Subject: Caged tethered drone for tank inspection

Hello,

We fit inspection equipment to customers' tank sites. One terminal operator wants to stop sending people into dark, dusty tanks. We need a caged, tethered inspection drone that films and maps the inside, and expect to take 60 a year.

It goes in by hand through manways of 450 mm clear bore and travels in a case 700 mm long inside. It should weigh no more than 4 kg without its tether. Our ground station gives 400 V DC, 1,500 W lasting and 3,000 W in bursts. The tether also carries data and an earth. It is 40 m long and 3 mm thick, weighs 512 g, and ends in an angled M12 power plug and a carabiner. The drone must lift all of it.

We supply the lidar: 87 mm across, 58 mm high, 430 g, 24 V, with four M3 threads on a 40 mm square. We also want 4K video that can look straight up and straight down, with a level picture when the drone banks 25 degrees. In flight it needs 8,000 lumens, spread ahead, up and down, in air up to 30 °C. Please leave us a live spare lead with an M8 eight-pole plug for a later probe.

Pilots will touch walls and land at up to 1 m/s, and it must fly on. A snagged tether can jerk it with 200 N. Protection is to be IP43.

We aim at 9,000 euros each to build, without the lidar but with the first year's tooling spread over it. I take it you have the usual machine and sheet-metal shop, with suppliers for mouldings, castings, printed parts, composites, extrusions, circuit boards and finishing.

Regards,
Project engineer, inspection systems

# The design

**Through a 450 mm hole on 1,500 W**

The manway and the station pull against each other. Large propellers save power, and small ones fit the hole. I add up about 3.55 kg for the pieces before cables, against the 3.3 kg I set myself. With the tether that is 4.06 kg, or 39.9 N, so each of four rotors lifts 10 N.

A 164 mm propeller needs 138 W in theory for that lift. I allow 0.13 N m at 18,400 rpm, which is 250 W at the shaft. At 13 A per motor from a 25 V bus, the four drives take 1,300 W. A 127 mm propeller would need 164/127 times as much, 1,680 W, which is over the limit before the lamps are lit. A 190 mm propeller, with the same tip gaps and rims, makes the cage 434 mm wide and leaves 8 mm a side in the manway. So I drew 164 mm, in 174 mm openings with 5 mm at the tips, but the power sum against the brief now asks for more.

A square of rotors 280 mm apart would be 476 mm wide and would not enter. I set them 186 mm apart across and 280 mm along. The cage is then 382 mm wide, and the body sits between the front and rear pairs. The 700 mm case allows that length.

The motors are bought direct-drive outrunners, 0.15 N m rated and 0.30 peak, on two 5 x 11 x 5 ball bearings. Full thrust is 15.4 N a rotor at 23,000 rpm and 0.2 N m. That is 61.6 N in all, 1.55 times the weight.

**Two plates with the rotors between them**

Motors standing on arms would put those arms in the fast air below the propellers. Instead each motor hangs upside down from a four-armed spider 8 mm above the deck. Its propeller then turns between the deck and a lower guard, which are held 39 mm apart by eighteen turned posts.

Carbon plate of 2 mm would weigh about 3.1 kg/m² against 4.2 for 1.5 mm aluminium. It costs more, though, and makes a poor earth for a machine fed with 400 V. I take 7075-T6, laser-cut and black anodised, with 3 mm for the spiders. Both guard halves are one part turned over, and so are the spiders.

The deck carries everything. Three thin shells cover the belly, nose and tail, and their walls follow the rotor openings so that they stay out of the airflow. A 12,000 euro mould would add 200 euros to each of the first sixty shells, so the shells and most fittings are laser-sintered PA12. Sintering also allows inside lugs, laps and clips without slides.

Above the deck stands a handle of two routed phenolic plates on a nylon core. Below are two laser-cut aluminium legs with rubber-padded feet. Fourteen 2 mm spring-steel rods tie the cage to the handle and feet. The longest is free over 227 mm and buckles at about 120 N with fixed ends (4π² × 200,000 × 0.785 / 227²). Carbon rod would be lighter, but steel wire is cheap and tough.

**400 V in, 100 A inside**

The bus draws 55 to 57 A in hover and up to 100 A. One 62 A converter would not carry the peaks, so two isolated ones share it, each with its own fuse. They stand in the tail on a sawn extruded heat sink with a filtered fan. A bare strip of at least 8 mm on the board parts the 400 V side from the 25 V side. The tether's earth core has its own screw in the heat sink, and toothed washers bond the deck.

Two 6 mm² leads run to the main board in the belly, above the computer. A shorted driver could set its leads alight with the converters' 124 A, so each driver has a 30 A fuse on that board, above the 23 A that it takes at full thrust. Its 2.5 mm² cores bear 124 A for 115² × 2.5² / 124² = 5.4 s, and a fast fuse opens sooner.

The motor drivers sit in two milled aluminium boxes under the deck's sides. Each box sheds 10 W from about 95 cm² before its notches, which is 35 to 40 K at 30 W/m²K. Mesh covers its vents, and slit rubber plugs close its notches round the leads.

**Seeing in dust**

A lamp beside the lens would light the dust in front of it. I put the lamps 157 mm out on each side, with three LEDs each, facing ahead, up and down. Six LEDs of 2,050 lm give 12,300 lm. Each lamp sheds 24 W from 160 cm² of pod, post and fins, which is 48 K at 31 W/m²K. A thermistor reduces the current from 70 °C. In 30 °C air the lamp settles near 73 °C and 90% light, about 11,000 lm before window losses.

The camera hangs in an open notch in the nose, on two direct-drive gimbal motors. Roll is the outer axis with 30 degrees each way, and pitch the inner one with 90. Each motor gives 30 N mm. That would hold a 0.1 kg camera 30 mm off balance, and I balance it far closer. Stops 5 degrees past each range keep the leads in the hollow shafts from winding up.

The lidar sits on a sintered wedge, leaning back 15 degrees, which lifts its view ahead. The two plates of the handle's front leg stand in its view behind, within about 21 degrees.

**Walls, floors and a snagged tether**

Two rubber buffers of 45 N/mm stand 10 mm behind the fan cowl. Backing square into a wall at 1 m/s squeezes both by √(3.55/90,000) = 6.3 mm, at 565 N. One alone takes 8.9 mm. At the nose, four nylon bumpers cover the plates' edges. They are much stiffer, so that blow is harder.

The tether's eye is under the centre of mass, so a pull straight down hardly tips the drone. It sits in a pad 30 mm wide and 5 mm thick that spans the belly floor. With its ends held by the walls, 200 N gives 200 × 90 / 8 / 102 = 22 MPa against the nylon's 45. Two frames in the belly carry landings from the legs to the deck.

**Building and opening it**

Spiders and motors go on the deck first, then boards, power unit, tail panel, gimbal and lidar. All leads are plugged in while the frame is open. Slit grommets stay on the leads, so the shells slide on from below, and come off a wired machine once the lower rods' sockets are unscrewed. Guards, legs, handle and propellers follow. The rods come last, bonded in place with the aircraft as their jig. A bent rod therefore has to be cut out of its epoxy.

**Against the brief**

- Manway, 450 mm: met, going in nose first. The cage is 383 mm wide over its rod sockets, or 415 mm with 180 mm propellers, and handle and feet lie within the same bore.
- Case, 700 mm: met, 613 mm from bumpers to buffers. Openings 16 mm larger, two in a row, make that 645 mm at most.
- Mass, 4 kg: to be tested. 3.55 kg leaves 0.45 kg for cables and a wider cage, but only 0.15 kg under the 3.7 kg that the next line asks for. The cables must be added up from their drawn lengths, and the plates lightened by any excess. My own 3.3 kg is missed.
- 1,500 W lasting: missed with the whole tether in the air. The drives' 1,300 W and some 130 W for lamps and electronics make 1,430 W, before converter losses and the weight of the cables inside. Each 100 g of these adds about 50 W. Converters that lose 3% take 44 W of the 70 W left, and 52 g of cables the rest; the drives' own leads weigh more than that. The propellers must grow to 180 mm, in a cage 414 mm wide, and the drone with its cables must be held to 3.7 kg: the drives then take 1,300 × 164/180 × (4.21/4.06)^1.5 = 1,251 W, which leaves some 120 W for losses in converters and tether. At 3.6 A each ohm of the tether takes 13 W, so the buyer must give its resistance. Hover power must then be measured, and motor heat too, as 0.13 × 180/164 × 4.21/4.06 = 0.148 N m is barely under the rated 0.15.
- Bursts, 3,000 W: met by calculation; 100 A at 25 V is 2,500 W, or 2,580 W with 3% lost in the converters, which leaves 420 W for the tether.
- Lifting the tether: met by calculation, 1.55 times the weight before cables and 1.39 times at the 4 kg limit.
- Lidar: the fit is met, on its 40 mm square. It runs straight off the 25 V bus, which can rise to 27 V; I assume that the unit bears 34 V, which its data sheet must confirm.
- Camera: met, 3840 x 2160 pixels, 90 degrees up and down and 30 of roll for a bank of 25.
- Light, 8,000 lm: met in flight by calculation. In still air the lamps fall to about half.
- Spare lead: met, live at 25 V behind a 2 A fuse and parked at the rear left corner. All eight of its poles run to an eight-pole socket on the main board; one of four poles would leave half of them dead.
- Tether's ends and data: not shown. An M12 power socket and a 9.4 mm eye await plug and carabiner, and an 80 Mbit/s modem sends data over the power cores. The plug's coding and the station's modem have still to be agreed.
- Wall at 1 m/s: to be tested. The buffers keep the cowl off a flat wall by calculation, but their horns, the nose and the sides are unproven. Posts pushed in by 8.5 mm would meet a propeller, so the guard's give has to be worked out. The nose needs rubber like the tail's, for which the case leaves 55 mm.
- Landing at 1 m/s: to be tested. I estimate 445 N at each lug of one leg; the stress in the nylon lugs and round their inserts is still to be calculated.
- Tether jerk, 200 N: to be tested. The eye's pad holds by calculation, but the shell's fixings are unproven: its eight inserts take 25 N each if they share evenly, and a slanting pull must be calculated too.
- IP43: to be tested. Seams are 0.6 mm and slits 0.9 to 1.0 mm; the 1.0 mm ones slope, which leaves 1.0 / √(1 + 0.6²) = 0.86 mm across them. The drains' holes are wider, but the roofs over them leave gaps of 0.9 mm, where 2 mm would let in grit of 1 mm. Open driver boxes would let in a 1 mm wire, hence their mesh and rubber plugs. The pitch motor's hollow shaft leaves over 2 mm beside the lead into the camera's case, and needs a silicone plug, not yet drawn. The wire must still be tried on the fan's foam filter, the whole drone tried under spray, the drivers' heat measured in the closed boxes, and the drains seen to empty through their low gaps, as the 400 V board stands 10 mm above the tail's floor.
- Dusty tanks: nothing here is built for explosive dust or vapour. The operator must declare a tank free of both, or the drone needs certified protection.
- 9,000 euros: not costed. Sheet aluminium, sintering without moulds and turned-over parts serve it, but parts, hours and tooling must be priced before release.

One more point stays open: the converters' lead pattern must be checked against the maker's drawing before boards are ordered.

The 180 mm propellers are not yet in the model that follows: plates, shells, stays and lamps have to be laid out anew round their wider openings. Propellers, weight, sealing, impacts and cost all hold up its release.

design.py (build123d, millimetres) builds the pieces and their assembly, and ends with product, the parts list, where each made piece names the folder of its shop programs. Its other words: bodies: what moves as one, the first standing still; joins: how the copies of a body hold; joints: a tree, each at 0 in the pose drawn; stops: copies that meet at the end of a range; cables: drawn only; order: each copy with the way it comes from, and how far; show: about six seconds of the product at work; yearly: how many are made in a year; spec: the ratings, loads, sizes and flows of such a product; drives: what moves each axis; tools: tool points with their payload; balances: it walks, flies, swims or balances. Part 1 of 4:

FILE: design.py
"""X runs from nose to tail, y to the aircraft's right, z up from the soles."""
import math
from functools import cache

from build123d import *


SIDES = (1, -1)  # right, left
QUARTERS = ((-1, -1), (-1, 1), (1, -1), (1, 1))  # front left, front right, rear left, rear right
UP, DOWN, FORE, AFT = (0, 0, 1), (0, 0, -1), (-1, 0, 0), (1, 0, 0)
ON_BASE = (Align.CENTER, Align.CENTER, Align.MIN)

# Holes
M2_CLEAR, M3_CLEAR, M4_CLEAR, M5_CLEAR = 2.4, 3.4, 4.3, 5.5
M2_HEAD_ROOM, M3_HEAD_ROOM = 4.4, 6.2
M2_INSERT_D, M2_INSERT_L = 3, 4
M3_INSERT_D, M3_INSERT_L, INSERT_HOLE_L = 4, 5, 7.5
M4_INSERT_D, M4_INSERT_L = 5, 8
PLATE_HOLE, SHELL_HOLE = 3.2, 3.8  # the wider one takes up the 0.3% by which a long sintered piece may be off
CLINCH_HOLE, CLINCH_SHANK_L, CLINCH_NUT_D, CLINCH_NUT_T = 4.2, 0.9, 6.3, 1.5  # clinch nut M3

# Rotors and guard; ring angles count from outboard toward the nearer end of the aircraft
ROTOR_X, ROTOR_Y = 140, 93
OPENING_R, RING_R, POST_RING_R, GUARD_W = 87, 98, 93.5, 8
PLATE_T, DECK_TOP, POST_L = 1.5, 170, 39
DECK_UNDER = DECK_TOP - PLATE_T
GUARD_TOP = DECK_UNDER - POST_L
GUARD_UNDER = GUARD_TOP - PLATE_T
POST_D, POST_THREAD_L, POST_DRILL_L, EDGE_BREAK = 6, 8, 11, 0.3
INNER_POST_ANGLE, SIDE_POST_ANGLE, CORNER_POST_ANGLE, TAIL_POST_ANGLE = -48, 0, 44, 76
WING_Y, WING_BAR_W, WING_POST = 156, 10, (29, 151)
NOSE_X, NOSE_HALF_W, SHOULDER_X, SHOULDER_Y = -292, 95, -272, 142.5
NOTCH_HALF_W, NOTCH_X, NOTCH_R, RIM_W, RIM_H = 41, -222, 20, 4, 4
BUMPER_X, BUMPER_YS, BUMPER_D, BUMPER_W, BUMPER_NOSE_X = -286, (46, 89), 9, 8, -297
TAIL_CENTRE_X, TAIL_R, TAIL_LIP = 132, 148, 3
LEAD_SLOT_X, LEAD_SLOT_L, LEAD_SLOT_W, LEAD_SLOT_R, GROMMET_T, SLIT_W = 88, 29, 19, 6, 1.2, 0.3
GROMMET_LIP, LEAD_IN = 2, 0.8  # by which a shell finds the grooves of its grommets, and a lead its slit
DECK_VENT_D, VENT_MESH_D = 48, 56
CROSSINGS = {"lidar data": ((82, 1.2, 169), (0.63, 0, -0.78), 4), "lidar supply": ((82, -2.3, 169), (0.63, 0, -0.78), 2.2),
             "payload": ((95, 3, 169), (0.63, -0.33, 0.7), 5)}  # where and which way a lead passes the deck, and its diameter

# Spiders, motors and propellers
SPACER_D, SPACER_L, SPIDER_T = 6, 8, 3
SPIDER_Z = DECK_TOP + SPACER_L
SPIDER_R, SPIDER_ANGLES, SPIDER_ARM_W, SPIDER_HUB_D, SPIDER_EYE_D = 94, (92, 141, 228, 288), 8.5, 30, 8
MOTOR_D, MOTOR_L, MOTOR_BASE_T, MOTOR_PCD, MOTOR_SHAFT_D = 30, 28, 4.5, 19, 5
STATOR_D, STATOR_L, STATOR_TOP, STATOR_TUBE_D = 25, 14, -8, 13
MOTOR_BEARING_D, MOTOR_BEARING_W, MOTOR_BEARING_ZS = 11, 5, (-5.5, -24)
PROP_D, PROP_HUB_D, PROP_HUB_T, PROP_PITCH = 164, 14, 7, 105
PROP_CHORDS = ((4, 8), (16, 13), (29, 20), (42, 22), (55, 20), (68, 15), (PROP_D / 2, 6))  # radius, chord
PROP_ANGLES = (48, 20, 8, 115)
PHASE_D, PHASE_DROP, TIE_RADII = 2.6, 10, (32, 60)  # the motors' wires, tied under an arm; they enter their box so far under the deck

# Shells; a row of the belly is height, inset of the walls, front end, rear end, half width
WALL, SEAM_GAP, VENT_SLIT = 1.6, 0.6, 0.9  # seams and slits stop a 1 mm wire
BELLY_FLOOR, TAIL_FLOOR, NOSE_WALL_X = 37, 82, -204
BELLY_ROWS = ((DECK_UNDER, 0, -150, 150, 75), (148, 0, -150, 150, 74), (128, 0, -150, 150, 73), (111, 0, -148, 148, 72), (96, 0, -140, 140, 71),
              (78, 0, -124, 124, 70), (63, 1, -108, 108, 68), (52, 4, -96, 96, 65), (44, 9, -86, 86, 60), (39, 16, -78, 78, 53), (BELLY_FLOOR, 24, -70, 70, 45))
SPINE_KEEL, POD_EDGE_R = 96, 4
NOSE_KEEL = ((-228, 115), (-195, 112), (-ROTOR_X + 10, SPINE_KEEL - 3))  # x, z
TAIL_KEEL = ((ROTOR_X - 10, SPINE_KEEL + 2), (214, TAIL_FLOOR), (290, TAIL_FLOOR))
BELLY_CORNER_R, POD_TIP_R, LUG_W, LUG_H = 25, 4.5, 10, 9
BELLY_LUGS, NOSE_LUGS, TAIL_LUGS = ((28, 67), (80, 23)), ((-186, 12),), ((207.5, 29), (244.5, 80))  # beside the leads, so that a shell rises past them
LAP_T, LAP_L, LAP_GAP, TONGUE_FOOT = 1, 5, 0.3, 106  # a tongue lies behind each seam, and leaves it open at the keel as a drain
RIB_T, RIB_OPENING, RIB_R = 5, ((57, 48), (68, DECK_TOP)), 22  # two frames lead a landing from the legs to the deck; points are y, z
DRAINS, DRAIN_D, DRAIN_ROOF_W, DRAIN_GAP = ((243, 75), (247, 0), (243, -75)), 4, 12, VENT_SLIT
TETHER_D, TETHER_CLIP_XS, TETHER_CLIP_L = 3, (230, 265), 18  # they hold the tether's end along the keel, from the eye to the socket
TETHER_ARM_L, TETHER_ARM_GAP, TETHER_ARM_BEAD_H, TETHER_ARM_ROOT_R = 12, TETHER_D + 0.2, 0.8, 1.5  # each clip is a springy arm with a round bead, which spares the jacket
DRIVER_CORE_D, DRIVER_CORE_XS, SIGNAL_D, SIGNAL_X, DRIVER_LEAD_DROP = 3.5, (2.1, 6.3), 1.6, 9.6, 2.6  # 2.5 mm2 cores
LAMP_LEAD_D, LAMP_LEAD_DROPS, LAMP_LEAD_Z = 3, (2.2, 5.6), DECK_UNDER - 3.7
LAMP_RUN, LAMP_CLIPS, COUPLING_Y = ((-216, 6), (-216, 42), (-221, 55), (-246, 66)), ((0, 0.55), (2, 0.55)), 84  # the lamp's lead under the deck; a clip's stretch and place on it
EYE_X, EYE_PAD_W, EYE_PAD_T = 11, 30, 5
# A box sheds its drivers' 10 W from 95 cm2 of aluminium: 35 K in the rotors' inflow
BOX_Y, BOX_W, BOX_L, BOX_H, BOX_R, BOX_SCREW, BOX_VENTS, BOX_VENT = 114, 42, 68, 30, 4, (15.5, 28.5), ((-5, -14), (5, -21)), (10, 5)
BOX_FLOOR_T, BOX_BOSS_W, BOX_POCKET_R, BOX_THREAD_L, EDGE_R = 2, 8, 4.1, 7.5, 1.5
BOX_SUPPLY_NOTCH, BOX_MOTOR_NOTCH, BOX_MOTOR_Y = (22, 11), (16, 17), 4  # width and depth
BOX_SEAL_T, PHASE_SLOT, BOX_MESH = 3, (8.8, 2.9), (24, 16, 0.3)  # rubber fills the notches, and mesh covers the vents
DRIVER_W, DRIVER_L, DRIVER_H, DRIVER_X, DRIVER_SCREW_Y = 17, 40, 8, 9.5, 14

# Cooling and power, in the tail pod
FAN_X, FAN_Z, FAN_W, FAN_T, FAN_HOLES, FAN_THROAT_D, FAN_WELL_L = 271, 128, 40, 20, 32, 38, 10
COWL_W, COWL_END_X, COWL_GRIP, GUARD_T, FILTER_D, FILTER_T, FAN_LEAD_Z = 48, 306, 5, 1, 36, 7, 8
LOUVRE_PITCH, LOUVRE_GAP, LOUVRE_COUNT, LOUVRE_W = 5.5, 3.9, 6, 22
PANEL_ANGLE, PANEL_T, PANEL_FOOT, PANEL_LUG_R, PANEL_LUG_ANGLES = 34, 3, 92, 140, (-28, -12, 12, 28)
PANEL_LAP_ANGLE, PANEL_TOE_ANGLE, PANEL_TOE_R, TOE_LIP_T = 1.3, 31, 143, 2.5  # the panel's toe stands in a groove of the shell, which holds it both ways
# Backing into a wall at 1 m/s squeezes the two buffers by 6 of the 10 mm that they stand behind the cowl: 560 N, and 320 MPa of the deck's 500
BUFFER_YS, BUFFER_Z, BUFFER_END_X, BUFFER_D, BUFFER_L, BUFFER_STUD_L = (-32, 76), 151, 316, 15, 15, 10  # on either side of cowl and tether socket
HORN_D, HORN_SEAT_T, CHEEK_T, ROOF_TOP, ROOF_T = 11, 3, 4, 163, 2.5
HORN_X = BUFFER_END_X - BUFFER_L
OUTLETS, OUTLET_W, OUTLET_Z, OUTLET_PITCH = ((-28, 17), (-18.5, 17), (14.5, 11), (24.5, 11)), 20, 101, 2.6  # the angle of each column, and its slits
SOCKET_X, SOCKET_Y, SOCKET_Z, SOCKET_THREAD_D, SOCKET_PAD_T, SOCKET_BACK_L = 265, 55, 144, 16, 4, 7  # the tether's angled plug ends under the roof
COLLAR_D, COLLAR_L, COLLAR_BORES = 32, 10, (28, 24)  # room for the nut's spanner outside, and for the socket's flange inside
POWER_FACE_X, POWER_Z, POWER_W, POWER_H, POWER_HOLES, BOARD_T, BOARD_R = 228, 129, 132, 70, (38, 22.5), 1.6, 3
CONVERTER_L, CONVERTER_W, CONVERTER_T, CONVERTER_V, GAP_PAD_T = 61, 25.1, 7.2, 14.5, 1  # 6123 through-hole package; the pad is squeezed by a fifth
CONVERTER_ROW, OUTPUT_PINS, INPUT_PINS = 11.8, (-27.2, -21.9, -17.1, -12.5, -7.9, -3.4, 1.5, 6.8), (18.05, 20.85, 23.65, 27.55)  # its 24 leads, along both edges
OUTPUT_HOLE, INPUT_HOLE, CONVERTER_PIN_D, LEAD_L = 2, 1.5, 1, 3
SINK_W, SINK_BASE_T, SINK_DEPTH, SINK_FLANGE, SINK_SCREW = 86, 4.5, 28, (20, 8), (13, 24)
FIN_T, FIN_PITCH, FIN_COUNT, FIRST_FIN_V = 1.2, 5, 12, -30
# Each end of the sink's flange has an earth screw that holds nothing else: the right one for the tether's earth core, the left one for the bond of the 25 V side
EARTH_SCREW, EARTH_THREAD_L, EARTH_DRILL_L, CORE_D = (7, DECK_UNDER - POWER_Z - 4.3), 7.5, 10, 2  # 1 mm2 cores
EARTH_RING_D, EARTH_RING_T, EARTH_BARREL_D, EARTH_BARREL, TOOTHED_D, TOOTHED_T = 8, 0.8, 3.6, (6, 13), 8, 0.5
SINK_X = POWER_FACE_X + SPACER_L
MODEM_X, MODEM_SIZE, MODEM_SCREW_Y = 214, (14, 44, 26), 9
POWER_PORTS = {"Inlet": (58, -12.2), "Fan": (-59, 20), "Sense": (-15, -20), "modem data": (56, 31), "modem supply": (-50, 30), "bond": (-50, -24), "bus": (-38, 6.5)}

# Board stack, in the belly
STACK_HOLES, MAIN_W, MAIN_L, STACK_POST_L, STANDOFF_L = (29, 43), 104, 100, 50, 25
MAIN_TOP = DECK_UNDER - STACK_POST_L
MAIN_Z = MAIN_TOP - BOARD_T
COMPUTER_Z = MAIN_Z - STANDOFF_L
COMPUTER_W, JACK_YS, JACK_Z = 79, {"Network": (10, -8), "Computer": (-27,)}, 6.5
FLIGHT_W, FLIGHT_HOLES, FLIGHT_PORT_X = 42, 30.5, -10
GEL_L, GEL_WAIST_D, GEL_WAIST_L = 15, 4, 4  # the 17 g flight board floats on four at 55 Hz; the motors bounce on their spiders at 120 and turn at 300
DAMPER_D, DAMPER_L, DAMPER_THREAD_L = 8, 12, 5
FLIGHT_Z = MAIN_TOP + GEL_L
MAIN_PORTS = {"Driver": (9.5, 44.5), "Signal": (21.6, 45), "Lamp": (-46, 16), "Gimbal": (-46, 5), "Flight": (-29, 0),
              "Computer": (46, -33), "Lidar supply": (46, -19), "Payload line": (46, 21), "Sense": (46, 35), "bus": (37, 7.5)}
FUSE, FUSE_SIZE = (9.5, 34), (10, 3, 3)  # one beside each driver's socket

# Connectors: length, width, the socket's height, how far the plug stands out of it, and the type
CONNECTORS = {
    "Driver": (15.5, 8.1, 15.5, 12.5, "XT60, 30 A lasting, 60 A peak"), "Signal": (5.8, 4.3, 4, 3.3, "JST GH, 2 poles"), "Gimbal": (8.3, 4.3, 4, 3.3, "JST GH, 4 poles"),
    "Flight": (20, 8.3, 9.6, 4, "JST PUD, 18 poles"), "Lamp": (9.7, 7.4, 10, 7.6, "Micro-Fit, 4 poles"), "Computer": (15.7, 7.4, 10, 7.6, "Micro-Fit, 8 poles"),
    "Lidar supply": (6.7, 7.4, 10, 7.6, "Micro-Fit, 2 poles"), "Payload line": (17.9, 4.5, 6, 2, "JST PH, 8 poles"), "Fan": (7.9, 4.5, 6, 2, "JST PH, 3 poles"),
    "Inlet": (15.3, 8.6, 12, 10.3, "GMSTB, 2 poles, 630 V 12 A"), "Coupling": (9, 4.5, 14, 12, "sealed in-line, 4 poles, 3 A"), "Network": (13.3, 9.6, 14, 16, "RJ45"),
    "Sense": (7, 4.3, 4, 3.3, "JST GH, 3 poles")}
SHROUD_T, PLUG_GRIP, DRIVER_POLE_X, DRIVER_PIN_HOLE, INLET_PITCH = 0.8, 0.04, 3.6, 4.5, 7.62
TERMINAL_W, TERMINAL_H, BUS_D, RING_D, RING_T, BARREL_D, BARREL = 10, 7, 5.4, 9, 1, 6.4, (7, 17)  # the bus: screw terminals, 6 mm2 leads and ring lugs
TERMINAL_PITCH, TERMINAL_HOLE, TERMINAL_PIN_D = 2.54, 1.6, 1.3

# Lidar
LIDAR_X, LIDAR_Z, LIDAR_TILT = -16, 191, 15
LIDAR_D, LIDAR_BASE_H, LIDAR_WINDOW_D, LIDAR_WINDOW_H, LIDAR_CAP_T, LIDAR_HOLES = 87, 29, 76, 24, 5, 40
LIDAR_PORT_H, LIDAR_PORT_X, LIDAR_PLUG_D, LIDAR_PLUG_L = 14.5, 48, 11, 24
WEDGE_X, WEDGE_FOOT_D, WEDGE_COLLAR_D, WEDGE_COLLAR_H, WEDGE_FLOOR_T = -15, 82, 91, 8, 3
WEDGE_SCREW_R, WEDGE_EAR_ANGLES, WEDGE_EAR_T = 51, (40, 140, 220, 320), 3
LIDAR_PLANE = Plane((LIDAR_X, 0, LIDAR_Z), Vector(AFT).rotate(Axis.Y, LIDAR_TILT), Vector(UP).rotate(Axis.Y, LIDAR_TILT))

# Handle; points are x, z
HANDLE_T, HANDLE_GAP, HANDLE_TOP = 2.5, 18, 303
HANDLE_FACE_Y = HANDLE_GAP / 2 + HANDLE_T
HANDLE_BACK = ((-58, 291), (-58, HANDLE_TOP), (71, HANDLE_TOP), (184, 243))
HANDLE_LEGS = ((192, 229), (192, DECK_TOP), (180, DECK_TOP), (180, 216), (70, 281), (70, DECK_TOP), (56, DECK_TOP), (55, 287))
HANDLE_SCREWS, FRONT_HUB_SCREW, REAR_HUB_SCREW = ((14, 296), (168, 243)), (-24, 296.5), (57, 295.5)
HANDLE_FEET, HANDLE_FOOT_H, HANDLE_FOOT_SCREW = ((63, 1), (186, -1)), 8, (-8, 4.5)  # each foot's x, and the way it faces

# Landing gear
FOOT_X, FOOT_Y, FOOT_TOP, FOOT_TOP_D, FOOT_SOLE_D, FOOT_SEAT, PAD_D, PAD_T = 52, 65, 22, 27, 18, 3.5, 14, 6
LEG_T, LEG_SOLE, LEG_END_X, LEG_LUG, LEG_TAB = 5, 10, 49, (25, 33), (44.5, 14.5)
LEG_OUTLINE = ((15, 21.5), (38, LEG_SOLE), (LEG_END_X, LEG_SOLE), (LEG_END_X, 19), (44, 20), (29, 38), (20.5, 38), (17, 27.5))
LEG_WINDOW = ((18, 23.5), (40, 13.5), (31, 30))

# Lamps; the pod's points are x, z from the middle of its front face
# At full power a lamp sheds 24 W from 85 cm2 of pod and post and 75 cm2 of fins: 48 K in the 1.5 m/s that the rotors draw past it.
# From 70 C its thermistor turns the current down, to a third at 90 C, so that it stays lit in still or hot air; the cut-out at 100 C only backs that up.
LAMP_X, LAMP_Y, LAMP_Z, LAMP_W = -272, 157, 149, 28
LAMP_FACE_H, LAMP_BROW, LAMP_SLOPE, LAMP_ROOF_L = 28, (5, 23), 20, 27
LAMP_BACK, LAMP_NOTCH_R = ((32, 26), (25, 14), (11, 11.5)), 5.5
LAMP_SLOT_W, LAMP_SLOT_PITCH, LAMP_SLOT_COUNT, LAMP_SLOT_Z, LAMP_SLOT_DEPTH = 2.5, 5, 5, 16.5, 7
LED_BOARD_W, LED_BOARD_T, LED_POCKET_W, LED_POCKET_R, LED_POCKET_DEPTH, LED_WIRE_Y, LED_WIRE_HOLE, LED_POLE_X = 16, 1, 16.6, 2.5, 6.5, 5.5, 5, 1.2  # 3 of air over the LED
WINDOW_L, WINDOW_T, WINDOW_SCREW_Y, WINDOW_THREAD_L, LED_W = 26, 2, 11.3, 5, 7
LAMP_SCREW, LAMP_THREAD_L, LAMP_POST = (9.7, 12), 7, (-257, 137)
LAMP_POST_L, LAMP_POST_W, LAMP_POST_MIDDLE, LAMP_POST_CLOCK = 20, 12, -4, -10.5  # a second screw, from below, keeps the post from turning
LAMP_SINK_W, LAMP_SINK_L, LAMP_SINK_Y, LAMP_SINK_BASE_T, LAMP_FIN_T, LAMP_FIN_COUNT = 28, 22, 8.5, 3, 1, 6
LAMP_FIN_PITCH, LAMP_POST_BACK = (LAMP_SINK_W - LAMP_FIN_T) / (LAMP_FIN_COUNT - 1), LAMP_POST_MIDDLE + LAMP_POST_L / 2
CUT_OUT_SIZE, CUT_OUT_Y, THERMISTOR_SIZE, THERMISTOR_Y, BUSH_L, BUSH_DEPTH = (8, 15, 3.5), -6, (6, 3, 3), 11, 8.5, 7

# Gimbal
GIMBAL_X, GIMBAL_Z, ROLL_RANGE, PITCH_RANGE = -257, 146, 30, 90
ROLL_Y = 2.8  # the roll axis runs through the centre of mass of camera, pitch motor and yoke
OVERRUN, STOP_RADII, FINGER_ANGLE, STOP_ANGLE, STOP_L = 5, (14, 18), 9, 18, 3  # a finger meets a lug this many degrees past each end of a range
# The aluminium cover takes the module's 3 W, and with the case sheds them at 22 K; it also weighs against the pitch motor
CAMERA_L, CAMERA_W, CAMERA_H, CAMERA_R, COVER_T, BEZEL_D, BEZEL_T, GLASS_D = 36, 42, 44, 5, 11, 19, 2, 15
CAMERA_SCREWS, MODULE_W, MODULE_SCREWS, MODULE_POCKET, COVER_GRIP = ((-13.3, 17.3), (13.3, -17.3)), 26, ((6, 8), (6, -8)), (20, 28, 1.6), 2.5
GIMBAL_MOTOR_D, GIMBAL_MOTOR_L, GIMBAL_BORE, STATOR_PCD, ROTOR_PCD, M2_GRIP = 26, 12, 4, 16, 14, 3
STATOR_ANGLES, ROTOR_ANGLES = (30, 150, 270), (60, 180, 300)
YOKE_T, YOKE_H, YOKE_BACK, YOKE_BEND_R = 5, 22, 28, 12
YOKE_ARM = CAMERA_W / 2 + GIMBAL_MOTOR_L
MOUNT_X = GIMBAL_X + YOKE_BACK + YOKE_T + GIMBAL_MOTOR_L
MOUNT_T, MOUNT_DAMPER_XS, MOUNT_DAMPER_Y = 3, (-231, -261), 51  # four dampers round the gimbal's centre of mass
MOUNT_ARM_W, MOUNT_ARM_H, MOUNT_KNEE_Y = 9, 9, 33
GIMBAL_LEAD_D, GIMBAL_LEAD_ZS = 1.2, {"roll": (5.1, 3.85), "pitch": (1.25, 0), "camera": (-1.25,)}  # heights over the roll axis

# Stays
ROD_D, ROD_HOLE, SLEEVE_D, NOSE_SLEEVE_D = 2, 2.3, 6, 9
SOCKET_D, SOCKET_H, SOCKET_SEAT, SOCKET_AXIS, SOCKET_L, SOCKET_FLOOR = 9.6, 7, 2.5, 4, 32, 14
CHANNEL_MOUTH = ((ROD_HOLE / 2, 0), (ROD_HOLE / 2, 1.6), (2.8, 5))  # half of a socket's open channel, which epoxy fills
HUB_T, HUB_GRIP, HUB_AXIS_Y, HUB_SLEEVE_L, HUB_FLOOR = 7, 4, 15.5, 18, 6
NOSE_SLOPE, FRONT_SLOPE, REAR_SLOPE, SIDE_SLOPE = 26, 29.5, 31.5, 36
CLIP_OFFSET, CLIP_T, PAYLOAD_PLUG_D, PAYLOAD_PLUG_L = 9.5, 1.5, 10, 30
CLIP_LOOP_Z = PAYLOAD_PLUG_D / 2 + 1


def on_ring(angle, radius=POST_RING_R, end=1, side=1):
    """A point on a circle about the rotor of one quarter."""
    return end * (ROTOR_X + radius * math.sin(math.radians(angle))), side * (ROTOR_Y + radius * math.cos(math.radians(angle)))


def on_circle(diameter, angles):
    return [(diameter / 2 * math.cos(math.radians(a)), diameter / 2 * math.sin(math.radians(a))) for a in angles]


def both_sides(*points):
    return [(x, side * y) for x, y in points for side in SIDES]


def four_corners(x, y):
    return [(end * x, side * y) for end, side in QUARTERS]


# Each stay of the right side: its socket on the frame, the point it aims at in plan, and its slope (down if negative)
STAYS = {
    "Upper nose stay": (LAMP_POST, (-40, HUB_AXIS_Y), NOSE_SLOPE),
    "Upper front stay": (on_ring(SIDE_POST_ANGLE, end=-1), (-32, HUB_AXIS_Y), FRONT_SLOPE),
    "Upper rear stay": (on_ring(SIDE_POST_ANGLE), (61, HUB_AXIS_Y), REAR_SLOPE),
    "Lower nose stay": (LAMP_POST, (-FOOT_X, FOOT_Y), -NOSE_SLOPE),
    "Lower front stay": (on_ring(SIDE_POST_ANGLE, end=-1), (-FOOT_X, FOOT_Y), -SIDE_SLOPE),
    "Lower rear stay": (on_ring(SIDE_POST_ANGLE), (FOOT_X, FOOT_Y), -SIDE_SLOPE),
    "Lower tail stay": (on_ring(CORNER_POST_ANGLE), (FOOT_X, FOOT_Y), -REAR_SLOPE),
}

# Hole patterns in plan
SIDE_POSTS = [on_ring(SIDE_POST_ANGLE, POST_RING_R, *q) for q in QUARTERS]
CORNER_POSTS = [on_ring(CORNER_POST_ANGLE, POST_RING_R, *q) for q in QUARTERS]
PLAIN_POSTS = [on_ring(INNER_POST_ANGLE, POST_RING_R, *q) for q in QUARTERS] + four_corners(*WING_POST) + both_sides(on_ring(TAIL_POST_ANGLE))
GUARD_POSTS = SIDE_POSTS + CORNER_POSTS + PLAIN_POSTS
LAMP_CLOCKS = both_sides((LAMP_POST[0] + LAMP_POST_CLOCK, LAMP_POST[1]))
BUMPERS = both_sides(*[(BUMPER_X, y) for y in BUMPER_YS])
SPIDER_BOLTS = [on_ring(angle, SPIDER_R, *q) for q in QUARTERS for angle in SPIDER_ANGLES]
MOTOR_HOLES = on_circle(MOTOR_PCD, (45, 135, 225, 315))
STACK_POSTS = four_corners(*STACK_HOLES)
FLIGHT_POSTS = four_corners(FLIGHT_HOLES / 2, FLIGHT_HOLES / 2)
BELLY_SCREWS = [point for lug in BELLY_LUGS for point in four_corners(*lug)]
NOSE_SCREWS, TAIL_SCREWS = both_sides(*NOSE_LUGS), both_sides(*TAIL_LUGS)
PANEL_SCREWS = [(TAIL_CENTRE_X + x, y) for x, y in on_circle(2 * PANEL_LUG_R, PANEL_LUG_ANGLES)]
MOUNT_DAMPERS = both_sides(*[(x, MOUNT_DAMPER_Y) for x in MOUNT_DAMPER_XS])
DRIVER_SCREWS = four_corners(DRIVER_X, DRIVER_SCREW_Y)
CONVERTER_PINS = both_sides(*[(u, CONVERTER_ROW) for u in OUTPUT_PINS + INPUT_PINS])
TERMINAL_PINS = [((i - 1.5) * TERMINAL_PITCH, (j - 1.5) * TERMINAL_PITCH) for i in range(4) for j in range(4)]
BOX_SCREWS = [(x, side * BOX_Y + y) for side in SIDES for x, y in four_corners(*BOX_SCREW)]
WEDGE_SCREWS = [(WEDGE_X + x, y) for x, y in on_circle(2 * WEDGE_SCREW_R, WEDGE_EAR_ANGLES)]
HANDLE_FOOT_SCREWS = both_sides(*[(x + way * HANDLE_FOOT_SCREW[0], HANDLE_FOOT_SCREW[1]) for x, way in HANDLE_FEET])
SINK_SCREWS = both_sides((SINK_X + SINK_SCREW[0], SINK_SCREW[1]))
MODEM_SCREWS = both_sides((MODEM_X, MODEM_SCREW_Y))
FAN_SCREWS = four_corners(FAN_HOLES / 2, FAN_HOLES / 2)
LIDAR_SCREWS = four_corners(LIDAR_HOLES / 2, LIDAR_HOLES / 2)

# The three faces of a lamp pod that carry an LED: ahead, up and down
ROOF_WAY = Vector(AFT).rotate(Axis.Y, -LAMP_SLOPE)
ROOF_MIDDLE = Vector(LAMP_BROW[0], 0, LAMP_BROW[1]) + ROOF_WAY * (LAMP_ROOF_L / 2)
LAMP_FACES = (Plane((0, 0, 0), UP, FORE),
              Plane(ROOF_MIDDLE, ROOF_WAY, (-ROOF_WAY.Z, 0, ROOF_WAY.X)),
              Plane((ROOF_MIDDLE.X, 0, -ROOF_MIDDLE.Z), (-ROOF_WAY.X, 0, ROOF_WAY.Z), (-ROOF_WAY.Z, 0, -ROOF_WAY.X)))
LAMP_WIRE_DEPTHS = (13, 18, 18)

# The notches by which leads leave the belly and the nose: width, depth, and each lead's place across, drop under the deck and diameter
BELLY_NOTCH = (25, 7, tuple((side * x, DRIVER_LEAD_DROP, d) for side in SIDES for x, d in (*[(x, DRIVER_CORE_D) for x in DRIVER_CORE_XS], (SIGNAL_X, SIGNAL_D))))
NOSE_NOTCH = (8, 27, (*[(0, drop, LAMP_LEAD_D) for drop in LAMP_LEAD_DROPS], *[(0, DECK_UNDER - GIMBAL_Z - z, GIMBAL_LEAD_D) for zs in GIMBAL_LEAD_ZS.values() for z in zs]))


def stay_line(name, side=1):
    """Where a stay's axis crosses its socket's screw, and where it ends in its hub or foot."""
    (x0, y0), (x1, y1), slope = STAYS[name]
    z0 = DECK_TOP + SOCKET_AXIS if slope > 0 else GUARD_UNDER - SOCKET_AXIS
    return Vector(x0, side * y0, z0), Vector(x1, side * y1, z0 + math.hypot(x1 - x0, y1 - y0) * math.tan(math.radians(slope)))


def stay_way(name, side=1):
    start, end = stay_line(name, side)
    return (end - start).normalized()


def stay_length(name):
    """It is seated on the floor of its hub or foot, and the channel of its socket takes up what is left."""
    start, end = stay_line(name)
    return math.floor((end - start).length - SOCKET_FLOOR - HUB_FLOOR - 1)


def pin(start, way, diameter, length, mode=Mode.ADD):
    """A round boss from a point along a direction."""
    with Locations(Plane(Vector(start), z_dir=Vector(way))):
        Cylinder(diameter / 2, length, align=ON_BASE, mode=mode)


def bore(start, way, diameter, depth):
    pin(start, way, diameter, depth, Mode.SUBTRACT)


def tapped_hole(start, way, diameter, core, thread_depth, drill_depth):
    """A blind thread, with the tap drill's hole and point under it."""
    bore(start, way, diameter, thread_depth)
    bore(start, way, core, drill_depth)
    with Locations(Plane(Vector(start) + Vector(way) * drill_depth, z_dir=Vector(way))):
        Cone(core / 2, 0, 0.3 * core, align=ON_BASE, mode=Mode.SUBTRACT)


def sector(inner_r, outer_r, start, end):
    """A part of a ring, between two angles."""
    with BuildSketch() as ring:
        Circle(outer_r)
        Circle(inner_r, mode=Mode.SUBTRACT)
        Polygon((0, 0), *on_circle(4 * outer_r, (start, (start + end) / 2, end)), align=None, mode=Mode.INTERSECT)
    return ring.sketch


def corners(sketch, inside):
    """The sharp inside or outside corners of a sketch that is being built."""
    found = []
    for face in sketch.faces():
        for vertex in face.vertices():
            at = Vector(vertex)
            legs = [e.position_at(0.05 / e.length if (e.position_at(0) - at).length < 1e-4 else 1 - 0.05 / e.length) - at
                    for e in face.edges() if min((e.position_at(t) - at).length for t in (0, 1)) < 1e-4]
            if len(legs) == 2 and legs[0].get_angle(legs[1]) < 175 and face.is_inside(at + (legs[0] + legs[1]).normalized() * 0.2) != inside:
                found.append(vertex)
    return found


# Flat plates

def nose_outline():
    right = [(NOSE_X, NOSE_HALF_W), (SHOULDER_X, SHOULDER_Y - 10), (SHOULDER_X, SHOULDER_Y), (-ROTOR_X, SHOULDER_Y)]
    return [(x, -y) for x, y in right] + right[::-1]


@cache
def make_upper_deck():
    with BuildPart() as deck:
        with BuildSketch() as plan:
            with GridLocations(2 * ROTOR_X, 2 * ROTOR_Y, 2, 2):
                Circle(RING_R)
            Rectangle(2 * ROTOR_X, 2 * WING_Y)
            Polygon(*nose_outline(), align=None)
            with Locations((TAIL_CENTRE_X, 0)):
                Circle(TAIL_R + TAIL_LIP)
            fillet([v for v in corners(plan, True) if abs(v.X) < ROTOR_X], 25)
            fillet(corners(plan, True), 8)
            with Locations((NOSE_X, 0)):
                RectangleRounded(2 * (NOTCH_X - NOSE_X), 2 * NOTCH_HALF_W, NOTCH_R, mode=Mode.SUBTRACT)
            fillet(corners(plan, False), 3)
            with GridLocations(2 * ROTOR_X, 2 * ROTOR_Y, 2, 2):
                Circle(OPENING_R, mode=Mode.SUBTRACT)
            with Locations((WEDGE_X, 0)):
                Circle(DECK_VENT_D / 2, mode=Mode.SUBTRACT)
            with Locations((LEAD_SLOT_X, 0)):
                RectangleRounded(LEAD_SLOT_L, LEAD_SLOT_W, LEAD_SLOT_R, mode=Mode.SUBTRACT)
            with Locations(*GUARD_POSTS, *BUMPERS, *both_sides(LAMP_POST), *SPIDER_BOLTS, *STACK_POSTS, *HANDLE_FOOT_SCREWS, *MODEM_SCREWS, *MOUNT_DAMPERS):
                Circle(PLATE_HOLE / 2, mode=Mode.SUBTRACT)
            with Locations(*BELLY_SCREWS, *NOSE_SCREWS, *TAIL_SCREWS, *PANEL_SCREWS, *BOX_SCREWS):
                Circle(SHELL_HOLE / 2, mode=Mode.SUBTRACT)
            with Locations(*SINK_SCREWS):
                Circle(M4_CLEAR / 2, mode=Mode.SUBTRACT)
            with Locations(*WEDGE_SCREWS):
                Circle(CLINCH_HOLE / 2, mode=Mode.SUBTRACT)
        extrude(amount=PLATE_T)
    return deck.part


@cache
def make_lower_guard():
    """The right half; the left one is the same plate turned over."""
    outer_r, inner_r, bar_x = POST_RING_R + GUARD_W / 2, POST_RING_R - GUARD_W / 2, NOSE_X + 11
    wing_edge = WING_Y - WING_BAR_W
    with BuildPart() as guard:
        with BuildSketch() as plan:
            with Locations((-ROTOR_X, ROTOR_Y), (ROTOR_X, ROTOR_Y)):
                Circle(outer_r)
            Rectangle(2 * ROTOR_X, 2 * WING_Y)
            Polygon(*nose_outline(), align=None)
            fillet([v for v in corners(plan, True) if abs(v.X) < ROTOR_X and v.Y > 0], 25)
            with Locations((-ROTOR_X, ROTOR_Y), (ROTOR_X, ROTOR_Y)):
                Circle(inner_r, mode=Mode.SUBTRACT)
            Polygon((-300, -200), (260, -200), on_ring(TAIL_POST_ANGLE + 3, 122), (ROTOR_X, ROTOR_Y), (ROTOR_X, wing_edge), (-ROTOR_X, wing_edge), (-ROTOR_X, ROTOR_Y),
                    on_ring(112, inner_r, -1), (bar_x + 4, NOTCH_HALF_W), (-300, NOTCH_HALF_W), align=None, mode=Mode.SUBTRACT)
            with BuildSketch(mode=Mode.SUBTRACT):
                Polygon((bar_x, 49), (-220, 69), (-220, 128), (-264, 128), (bar_x, 94), align=None)
                with Locations((-ROTOR_X, ROTOR_Y)):
                    Circle(outer_r, mode=Mode.SUBTRACT)
            fillet(corners(plan, True), 4)
            fillet(corners(plan, False), 2)
            with Locations(*[p for p in (*GUARD_POSTS, *BUMPERS, *LAMP_CLOCKS, LAMP_POST) if p[1] > 0]):
                Circle(PLATE_HOLE / 2, mode=Mode.SUBTRACT)
        extrude(amount=PLATE_T)
    return guard.part


@cache
def make_motor_spider():
    ends = [(x - ROTOR_X, y - ROTOR_Y) for x, y in (on_ring(angle, SPIDER_R) for angle in SPIDER_ANGLES)]
    with BuildPart() as spider:
        with BuildSketch() as plan:
            Circle(SPIDER_HUB_D / 2)
            for angle, (x, y) in zip(SPIDER_ANGLES, ends):
                with Locations((x / 2, y / 2)):
                    SlotCenterToCenter(SPIDER_R, SPIDER_ARM_W, rotation=90 - angle)
            fillet(corners(plan, True), 2.5)
            Circle(SPIDER_EYE_D / 2, mode=Mode.SUBTRACT)
            with Locations(*ends, *MOTOR_HOLES):
                Circle(PLATE_HOLE / 2, mode=Mode.SUBTRACT)
        extrude(amount=SPIDER_T)
    return spider.part


@cache
def make_handle_plate():
    """Lies flat, with the aircraft's z along its y."""
    with BuildPart() as plate:
        with BuildSketch() as side:
            Polygon(*(HANDLE_BACK + HANDLE_LEGS)[::-1], align=None)
            fillet(corners(side, True), 5)
            fillet([v for v in corners(side, False) if v.Y > DECK_TOP + 1], 3)
            with Locations(*HANDLE_SCREWS, FRONT_HUB_SCREW, REAR_HUB_SCREW, *[(x, DECK_TOP + HANDLE_FOOT_H / 2) for x, _ in HANDLE_FEET]):
                Circle(SHELL_HOLE / 2, mode=Mode.SUBTRACT)
        extrude(amount=HANDLE_T)
    return plate.part


# Turned, milled and sawn pieces

@cache
def make_post():
    with BuildPart() as post:
        Cylinder(POST_D / 2, POST_L, align=ON_BASE)
        chamfer(post.edges().filter_by(GeomType.CIRCLE), EDGE_BREAK)
        for z, way in ((0, UP), (POST_L, DOWN)):
            tapped_hole((0, 0, z), way, 3, 2.5, POST_THREAD_L, POST_DRILL_L)
    return post.part


@cache
def make_spacer():
    with BuildPart() as spacer:
        Cylinder(SPACER_D / 2, SPACER_L, align=ON_BASE)
        chamfer(spacer.edges().filter_by(GeomType.CIRCLE), EDGE_BREAK)
        bore((0, 0, 0), UP, PLATE_HOLE, SPACER_L)
    return spacer.part


@cache
def make_stay(name):
    with BuildPart() as rod:
        Cylinder(ROD_D / 2, stay_length(name), align=ON_BASE)
    return rod.part


@cache
def make_leg():
    """Lies flat, with the aircraft's z along its y."""
    with BuildPart() as leg:
        with BuildSketch() as side:
            Polygon(*LEG_OUTLINE, *[(-x, z) for x, z in LEG_OUTLINE[::-1]], align=None)
            fillet(corners(side, True), 4)
            fillet(corners(side, False), 2)
            with BuildSketch(mode=Mode.SUBTRACT) as windows:
                Polygon(*LEG_WINDOW, align=None)
                fillet(windows.vertices(), 1.75)
                mirror(about=Plane.YZ)
        extrude(amount=LEG_T)
        for end in SIDES:
            bore((end * LEG_LUG[0], LEG_LUG[1], 0), UP, M3_CLEAR, LEG_T)
            bore((end * LEG_TAB[0], LEG_TAB[1], 0), UP, 3, LEG_T)
    return leg.part


def lamp_corners():
    eave = ROOF_MIDDLE + ROOF_WAY * (LAMP_ROOF_L / 2)
    upper = [(0, LAMP_FACE_H / 2), LAMP_BROW, (eave.X, eave.Z), *LAMP_BACK]
    return [(x, -z) for x, z in upper] + upper[::-1]


@cache
def lamp_outline():
    with BuildSketch() as side:
        Polygon(*lamp_corners(), align=None)
        fillet(corners(side, True), LAMP_NOTCH_R)
        fillet([v for v in corners(side, False) if v.X > 20], 1)
    return side.sketch


@cache
def make_lamp_pod():
    """Screwed to its post by the face at +y; the right pod is the left one turned over."""
    with BuildPart() as pod:
        extrude(Plane.XZ * lamp_outline(), LAMP_W / 2, both=True)
        for face, wire_depth in zip(LAMP_FACES, LAMP_WIRE_DEPTHS):
            with BuildSketch(face):
                RectangleRounded(LED_POCKET_W, LED_POCKET_W, LED_POCKET_R)
            extrude(amount=-LED_POCKET_DEPTH, mode=Mode.SUBTRACT)
            bore(face.from_local_coords((0, LED_WIRE_Y)), -face.z_dir, LED_WIRE_HOLE, wire_depth)
            for side in SIDES:
                tapped_hole(face.from_local_coords((0, side * WINDOW_SCREW_Y)), -face.z_dir, 2, 1.6, WINDOW_THREAD_L, WINDOW_THREAD_L + 1.5)
        with BuildSketch(LAMP_FACES[0]):  # cooling slots
            with GridLocations(2 * LAMP_SLOT_Z + 10, LAMP_SLOT_PITCH, 2, LAMP_SLOT_COUNT):
                SlotCenterToCenter(10, LAMP_SLOT_W)
        extrude(amount=-LAMP_SLOT_DEPTH, mode=Mode.SUBTRACT)
        for side in SIDES:
            tapped_hole((LAMP_SCREW[0], LAMP_W / 2, side * LAMP_SCREW[1]), (0, -1, 0), 3, 2.5, LAMP_THREAD_L, LAMP_THREAD_L + 2)
    return pod.part


@cache
def make_lamp_post():
    """The lamp lies against its face at -y, and hands its heat through it to the fins at +x."""
    with BuildPart() as post:
        with Locations((LAMP_POST_MIDDLE, 0, 0)):
            Box(LAMP_POST_L, LAMP_POST_W, POST_L)
        for way in SIDES:
            for x in (0, LAMP_POST_CLOCK):
                tapped_hole((x, 0, way * POST_L / 2), (0, 0, -way), 3, 2.5, POST_THREAD_L, POST_THREAD_L + 1)
            bore((LAMP_X + LAMP_SCREW[0] - LAMP_POST[0], LAMP_POST_W / 2, way * LAMP_SCREW[1]), (0, -1, 0), M3_CLEAR, LAMP_POST_W)
            tapped_hole((LAMP_POST_BACK, 0, way * LAMP_FIN_PITCH), FORE, 2, 1.6, WINDOW_THREAD_L, WINDOW_THREAD_L + 1.5)
    return post.part


@cache
def make_lamp_window():
    with BuildPart() as window:
        with BuildSketch():
            RectangleRounded(WINDOW_L, LAMP_W, 3)
            with Locations(*both_sides((0, WINDOW_SCREW_Y))):
                Circle(M2_CLEAR / 2, mode=Mode.SUBTRACT)
        extrude(amount=WINDOW_T)
    return window.part


def sink_section():
    """The extruded profile: out from the converters' face, and up from the middle of the power board."""
    top, points = DECK_UNDER - POWER_Z, [(0, FIRST_FIN_V - FIN_T / 2)]
    for v in (FIRST_FIN_V + k * FIN_PITCH for k in range(FIN_COUNT)):
        points += [(SINK_BASE_T, v - FIN_T / 2), (SINK_DEPTH, v - FIN_T / 2), (SINK_DEPTH, v + FIN_T / 2), (SINK_BASE_T, v + FIN_T / 2)]
    return points[:1] + points[2:] + [(SINK_BASE_T, top - SINK_FLANGE[1]), (SINK_FLANGE[0], top - SINK_FLANGE[1]), (SINK_FLANGE[0], top), (0, top)]


@cache
def make_heat_sink():
    with BuildPart() as sink:
        with BuildSketch(Plane.XZ):
            Polygon(*sink_section(), align=None)
        extrude(amount=SINK_W / 2, both=True)
        for y, z in four_corners(*POWER_HOLES):
            bore((0, y, z), AFT, 3, SINK_BASE_T)
        for x, y in both_sides(SINK_SCREW):
            bore((x, y, DECK_UNDER - POWER_Z), DOWN, 4, SINK_FLANGE[1])
        for side in SIDES:
            tapped_hole((EARTH_SCREW[0], side * SINK_W / 2, EARTH_SCREW[1]), (0, -side, 0), 4, 3.3, EARTH_THREAD_L, EARTH_DRILL_L)
    return sink.part


# Shells

def hull_section(z, inset, front, rear, half_width, corner_r, wall):
    """A level section of the body: what the four rotor circles and the tail's arc leave of a rectangle."""
    with BuildSketch(Plane.XY.offset(z + wall)) as section:
        with Locations(((front + rear) / 2, 0)):
            Rectangle(rear - front - 2 * wall, 2 * (half_width - wall))
        if front > 0:
            with Locations((TAIL_CENTRE_X, 0)):
                Circle(TAIL_R - inset - wall, mode=Mode.INTERSECT)
        with GridLocations(2 * ROTOR_X, 2 * ROTOR_Y, 2, 2):
            Circle(OPENING_R + inset + wall, mode=Mode.SUBTRACT)
        for at in [Vector(v) for v in section.vertices() if v.Y > 0]:
            pair = [v for v in section.vertices() if abs(v.X - at.X) + abs(abs(v.Y) - at.Y) < 1e-3]
            fillet(pair, min(corner_r - wall, 0.75 * at.Y))
    return section.sketch


@cache
def belly(wall=0):
    """The belly through its rows; with a wall, the room inside it, open at the top."""
    return Solid.make_loft([hull_section(*row, BELLY_CORNER_R, wall).face().outer_wire() for row in BELLY_ROWS])


def pod(keel, front, rear, half_width, wall=0):
    """The nose or the tail: upright walls down to a sloping keel; with a wall, the room inside it, open at the top."""
    with BuildPart() as body:
        extrude(hull_section(DECK_UNDER, 0, front, rear, half_width, POD_TIP_R, wall), -DECK_UNDER, dir=UP)
        with BuildSketch(Plane.XZ) as side:
            Polygon(*[(x, z + wall) for x, z in keel], (keel[-1][0], 2 * DECK_TOP), (keel[0][0], 2 * DECK_TOP), align=None)
            fillet([v for v in side.vertices() if abs(v.X - keel[1][0]) < 1e-3], 100 - wall)
        extrude(amount=SHOULDER_Y, both=True, mode=Mode.INTERSECT)
        floor = [f for f in body.faces() if f.normal_at().Z < -0.5]
        fillet([e for f in floor for e in f.edges() if sum(e in g.edges() for g in floor) == 1], POD_EDGE_R - wall)
    return body.part

def deck_lugs(screws):
    """Blocks for the inserts by which a shell hangs under the deck; each reaches outboard to the wall."""
    with BuildPart() as lugs:
        for x, y in screws:
            with BuildSketch(Plane.XY.offset(DECK_UNDER - LUG_H)):
                with Locations((x, y + math.copysign(15, y))):
                    SlotCenterToCenter(30, LUG_W, rotation=90)
            extrude(amount=LUG_H + 2 * WALL)
    return lugs.part


def tongues(end):
    """Two strips by which the nose or the tail reaches into the belly."""
    outside = ROTOR_Y - OPENING_R - WALL - LAP_GAP
    with BuildPart() as strips:
        with BuildSketch(Plane.XY.offset(TONGUE_FOOT)):
            with Locations(*both_sides((end * ROTOR_X, outside - LAP_T / 2))):
                Rectangle(2 * LAP_L, LAP_T)
            with Locations(*both_sides((end * (ROTOR_X + (SEAM_GAP / 2 + LAP_L) / 2), outside))):
                Rectangle(LAP_L - SEAM_GAP / 2, 2 * LAP_T)
        extrude(amount=DECK_UNDER - TONGUE_FOOT)
    return strips.part


def notch(width, depth):
    """The outline of a notch in a shell's rim, which lies at y = 0; its mouth is flared."""
    with BuildSketch() as outline:
        RectangleRounded(width, 2 * depth, 2)
        Polygon((0, width / 2 + LEAD_IN), (-width / 2 - LEAD_IN, 0), (-width / 2, -2 * LEAD_IN), (width / 2, -2 * LEAD_IN), (width / 2 + LEAD_IN, 0), align=None)
    return outline.sketch


@cache
def make_belly_shell():
    with BuildPart() as ribs:
        with BuildSketch(Plane.YZ.offset(LEG_LUG[0])):
            Rectangle(2 * ROTOR_Y, DECK_TOP, align=(Align.CENTER, Align.MIN))
            with BuildSketch(mode=Mode.SUBTRACT) as opening:
                Polygon(*RIB_OPENING, *[(-y, z) for y, z in RIB_OPENING[::-1]], align=None)
                fillet(opening.vertices().group_by(Axis.Y)[0], RIB_R)
        extrude(amount=RIB_T / 2, both=True)
        mirror(about=Plane.YZ)
    with BuildPart() as room:
        add(belly(WALL))
        add(deck_lugs(BELLY_SCREWS), mode=Mode.SUBTRACT)
        add(ribs.part, mode=Mode.SUBTRACT)
        with Locations((EYE_X, 0, BELLY_FLOOR)):
            Box(EYE_PAD_W, 2 * ROTOR_Y, EYE_PAD_T, align=ON_BASE, mode=Mode.SUBTRACT)
    with BuildPart() as shell:
        add(belly())
        for side in SIDES:  # lugs for the legs
            with BuildSketch(Plane((0, side * (FOOT_Y - LEG_T), LEG_LUG[1] + 5), AFT, (0, -side, 0))):
                with GridLocations(2 * LEG_LUG[0], 0, 2, 1):
                    SlotCenterToCenter(10, LUG_W, rotation=90)
            extrude(amount=13)
        add(room.part, mode=Mode.SUBTRACT)
        Box(2 * ROTOR_X - SEAM_GAP, 400, 400, mode=Mode.INTERSECT)
        for x, y in BELLY_SCREWS:
            bore((x, y, DECK_UNDER), DOWN, M3_INSERT_D, INSERT_HOLE_L)
        for end, side in QUARTERS:
            bore((end * LEG_LUG[0], side * (FOOT_Y - LEG_T), LEG_LUG[1]), (0, -side, 0), M3_INSERT_D, INSERT_HOLE_L)
        bore((EYE_X, 0, BELLY_FLOOR), UP, M5_CLEAR, EYE_PAD_T)
        with BuildSketch(Plane.XY.offset(BELLY_FLOOR - 1)):  # air inlets of the computer, which also drain the three bays
            with Locations((-37, 0), (-12, 0), (39, 0)), GridLocations(2.3, 28, 7, 2):
                Rectangle(VENT_SLIT, 22)
        extrude(amount=WALL + 2, mode=Mode.SUBTRACT)
        with BuildSketch(Plane.XZ):  # notches for the motor drivers' leads, which stay in place when the shell comes off
            with Locations((0, DECK_UNDER)):
                add(notch(*BELLY_NOTCH[:2]))
        extrude(amount=BOX_Y, both=True, mode=Mode.SUBTRACT)
    return shell.part


@cache
def make_nose_shell():
    with BuildPart() as room:
        add(pod(NOSE_KEEL, NOSE_WALL_X, 8 - ROTOR_X, ROTOR_Y, WALL))
        add(deck_lugs(NOSE_SCREWS), mode=Mode.SUBTRACT)
    with BuildPart() as shell:
        add(pod(NOSE_KEEL, NOSE_WALL_X, 8 - ROTOR_X, ROTOR_Y))
        add(room.part, mode=Mode.SUBTRACT)
        split(bisect_by=Plane.YZ.offset(-ROTOR_X - SEAM_GAP / 2), keep=Keep.BOTTOM)
        add(tongues(-1))
        for x, y in NOSE_SCREWS:
            bore((x, y, DECK_UNDER), DOWN, M3_INSERT_D, INSERT_HOLE_L)
        with BuildSketch(Plane.YZ.offset(NOSE_WALL_X - 1)):  # notch for the leads of gimbal and lamps
            with Locations((ROLL_Y, DECK_UNDER)):
                add(notch(*NOSE_NOTCH[:2]))
        extrude(amount=WALL + 2, mode=Mode.SUBTRACT)
    return shell.part


def tail_arc(inner_r, outer_r, half_angle, foot, top=DECK_UNDER):
    """A stretch of the tail's round wall, between two heights."""
    with BuildPart() as wall:
        extrude(Plane((TAIL_CENTRE_X, 0, foot)) * sector(inner_r, outer_r, -half_angle, half_angle), top - foot, dir=UP)
    return wall.part


def on_tail(angle, radius, z):
    """A plane on the tail's round wall, with its z outward and its y up."""
    out = Vector(AFT).rotate(Axis.Z, angle)
    return Plane(Vector(TAIL_CENTRE_X, 0, z) + out * radius, Vector(UP).cross(out), out)


SOCKET_PLANE = Plane((SOCKET_X, SOCKET_Y, SOCKET_Z), (0, 1, 0), AFT)


def tether_clip():
    """The section of a clip under the keel, which lies at y = 0; the tether is pushed in from +x, over the bead."""
    root, tip, under = -TETHER_ARM_L / 2, TETHER_ARM_L / 2, -TETHER_ARM_GAP - WALL
    bead_r = (WALL + TETHER_ARM_BEAD_H) / 2
    with BuildSketch() as clip:
        Polygon((root - WALL, WALL / 2), (root - WALL, under), (tip, under), (tip, -TETHER_ARM_GAP), (root, -TETHER_ARM_GAP), (root, WALL / 2), align=None)
        fillet(corners(clip, True), TETHER_ARM_ROOT_R)
        fillet(clip.vertices().group_by(Axis.Y)[0].sort_by(Axis.X)[0], TETHER_ARM_ROOT_R + WALL)
        with Locations((tip, under + bead_r)):
            Circle(bead_r)
    return clip.sketch


@cache
def make_tail_shell():
    """It carries nothing electric, and rises round the tail panel."""
    lip_r = PANEL_TOE_R - LAP_GAP
    with BuildPart() as lip:  # it backs the panel's toe
        add(tail_arc(lip_r - TOE_LIP_T, lip_r, PANEL_TOE_ANGLE, TAIL_FLOOR + WALL / 2, PANEL_FOOT - 1))
        chamfer(lip.edges().group_by(Axis.Z)[-1].sort_by(SortBy.LENGTH)[-1], LEAD_IN)
    with BuildPart() as shell:
        add(pod(TAIL_KEEL, ROTOR_X - 8, COWL_END_X, SHOULDER_Y))
        with BuildPart(mode=Mode.SUBTRACT):
            add(pod(TAIL_KEEL, ROTOR_X - 8, COWL_END_X, SHOULDER_Y, WALL))
            add(deck_lugs(TAIL_SCREWS), mode=Mode.SUBTRACT)
        split(bisect_by=Plane.YZ.offset(ROTOR_X + SEAM_GAP / 2), keep=Keep.TOP)
        add(tongues(1))
        add(tail_arc(TAIL_R - PANEL_T, TAIL_R + 1, PANEL_ANGLE + 0.2, PANEL_FOOT - SEAM_GAP), mode=Mode.SUBTRACT)
        add(lip.part)
        for x, y in TAIL_SCREWS:
            bore((x, y, DECK_UNDER), DOWN, M3_INSERT_D, INSERT_HOLE_L)
        with Locations(*[(x, y, TAIL_FLOOR + WALL) for x, y in DRAINS]):  # a roof over each drain stops a wire and splashes
            Box(DRAIN_ROOF_W, DRAIN_D + 2 * WALL, DRAIN_GAP + WALL, align=ON_BASE)
            Box(DRAIN_ROOF_W, DRAIN_D, DRAIN_GAP, align=ON_BASE, mode=Mode.SUBTRACT)
        for x, y in DRAINS:
            bore((x, y, TAIL_FLOOR), UP, DRAIN_D - 0.4, WALL)
        for x in TETHER_CLIP_XS:  # the tether is pushed in from the side
            extrude(Plane((x, 0, TAIL_FLOOR), (0, 1, 0), AFT) * tether_clip(), TETHER_CLIP_L / 2, both=True)
    return shell.part


def tail_guard():
    """Two horns for the buffers, each on a cheek that runs down the panel, a roof that ties them, and the outer part of the tether socket's collar."""
    inside = TAIL_R - PANEL_T
    roots = [TAIL_CENTRE_X + math.sqrt(inside ** 2 - y ** 2) - PANEL_T for y in BUFFER_YS]
    with BuildPart() as guard:
        for root, y in zip(roots, BUFFER_YS):
            with BuildSketch(Plane.XZ.offset(-y)):
                Polygon((root, PANEL_FOOT), (HORN_X, BUFFER_Z - HORN_D / 2), (HORN_X, ROOF_TOP), (root, ROOF_TOP), align=None)
            extrude(amount=CHEEK_T / 2, both=True)
            pin((HORN_X, y, BUFFER_Z), FORE, HORN_D, HORN_X - root)
            pin((HORN_X, y, BUFFER_Z), FORE, BUFFER_D, HORN_SEAT_T)
        with Locations((HORN_X, BUFFER_YS[0], ROOF_TOP)):
            Box(HORN_X - min(roots), BUFFER_YS[1] - BUFFER_YS[0], ROOF_T, align=(Align.MAX, Align.MIN, Align.MAX))
        pin(SOCKET_PLANE.origin, FORE, COLLAR_D, COLLAR_L)
        bore((TAIL_CENTRE_X, 0, 0), UP, 2 * inside + PANEL_T, DECK_TOP)
    return guard.part


@cache
def make_tail_panel():
    """Hangs from the deck with the fan and the tether socket, so that both are wired before the shell goes on. It is the tail's bumper too."""
    fan_face, inside, lap_r = on_tail(0, FAN_X - TAIL_CENTRE_X, FAN_Z), TAIL_R - PANEL_T, TAIL_R - WALL - LAP_GAP
    with BuildPart() as panel:
        add(tail_arc(inside, TAIL_R, PANEL_ANGLE, PANEL_FOOT))
        add(tail_arc(inside, lap_r, PANEL_ANGLE + PANEL_LAP_ANGLE, PANEL_FOOT - LAP_L))
        add(tail_arc(PANEL_TOE_R, lap_r, PANEL_TOE_ANGLE, PANEL_FOOT - LAP_L, PANEL_FOOT + LAP_L))
        add(tail_guard())
        with BuildSketch(Plane((TAIL_CENTRE_X, 0, DECK_UNDER))):
            for angle in PANEL_LUG_ANGLES:
                with PolarLocations(PANEL_LUG_R + 1, 1, angle):
                    RectangleRounded(LUG_W + 2, LUG_W, 1)
        extrude(amount=-LUG_H)
        for x, y in PANEL_SCREWS:
            bore((x, y, DECK_UNDER), DOWN, M3_INSERT_D, INSERT_HOLE_L)
        for y in BUFFER_YS:
            bore((HORN_X, y, BUFFER_Z), FORE, M4_INSERT_D, BUFFER_STUD_L + 1)
        pin(SOCKET_PLANE.origin, AFT, COLLAR_D, COLLAR_L)
        bore(SOCKET_PLANE.origin, AFT, SOCKET_THREAD_D + 0.4, SOCKET_PAD_T)
        bore(SOCKET_PLANE.offset(SOCKET_PAD_T).origin, AFT, COLLAR_BORES[0], COLLAR_L)
        bore(SOCKET_PLANE.origin, FORE, COLLAR_BORES[1], COLLAR_L)
        with BuildSketch(fan_face.offset(-M3_INSERT_L)):  # the fan lies in a well, close to the fins
            RectangleRounded(COWL_W, COWL_W, 6)
        extrude(amount=M3_INSERT_L + FAN_WELL_L)
        with BuildSketch(fan_face):
            RectangleRounded(FAN_W + 1, FAN_W + 1, 3)
        extrude(amount=FAN_WELL_L, mode=Mode.SUBTRACT)
        with BuildSketch(fan_face):
            Circle(FAN_THROAT_D / 2)
            with Locations(*FAN_SCREWS):
                Circle(M3_INSERT_D / 2)
        extrude(amount=-M3_INSERT_L, mode=Mode.SUBTRACT)
        with BuildSketch(fan_face.offset(-M3_INSERT_L)):  # the fan's plug passes the throat, and its lead then lies in this slot
            with Locations((-FAN_W / 2, FAN_LEAD_Z)):
                Rectangle(COWL_W - FAN_W + 2, 5)
        extrude(amount=M3_INSERT_L + 3, mode=Mode.SUBTRACT)
        for angle, count in OUTLETS:  # air outlets; they slope down and out, against spray
            mouth = on_tail(angle, inside - 1, OUTLET_Z)
            with BuildSketch(mouth):
                with GridLocations(0, OUTLET_PITCH, 1, count, align=(Align.CENTER, Align.MIN)):
                    Rectangle(OUTLET_W, VENT_SLIT + 0.1)
            extrude(amount=6, dir=mouth.z_dir + Vector(DOWN) * 0.6, mode=Mode.SUBTRACT)
    return panel.part
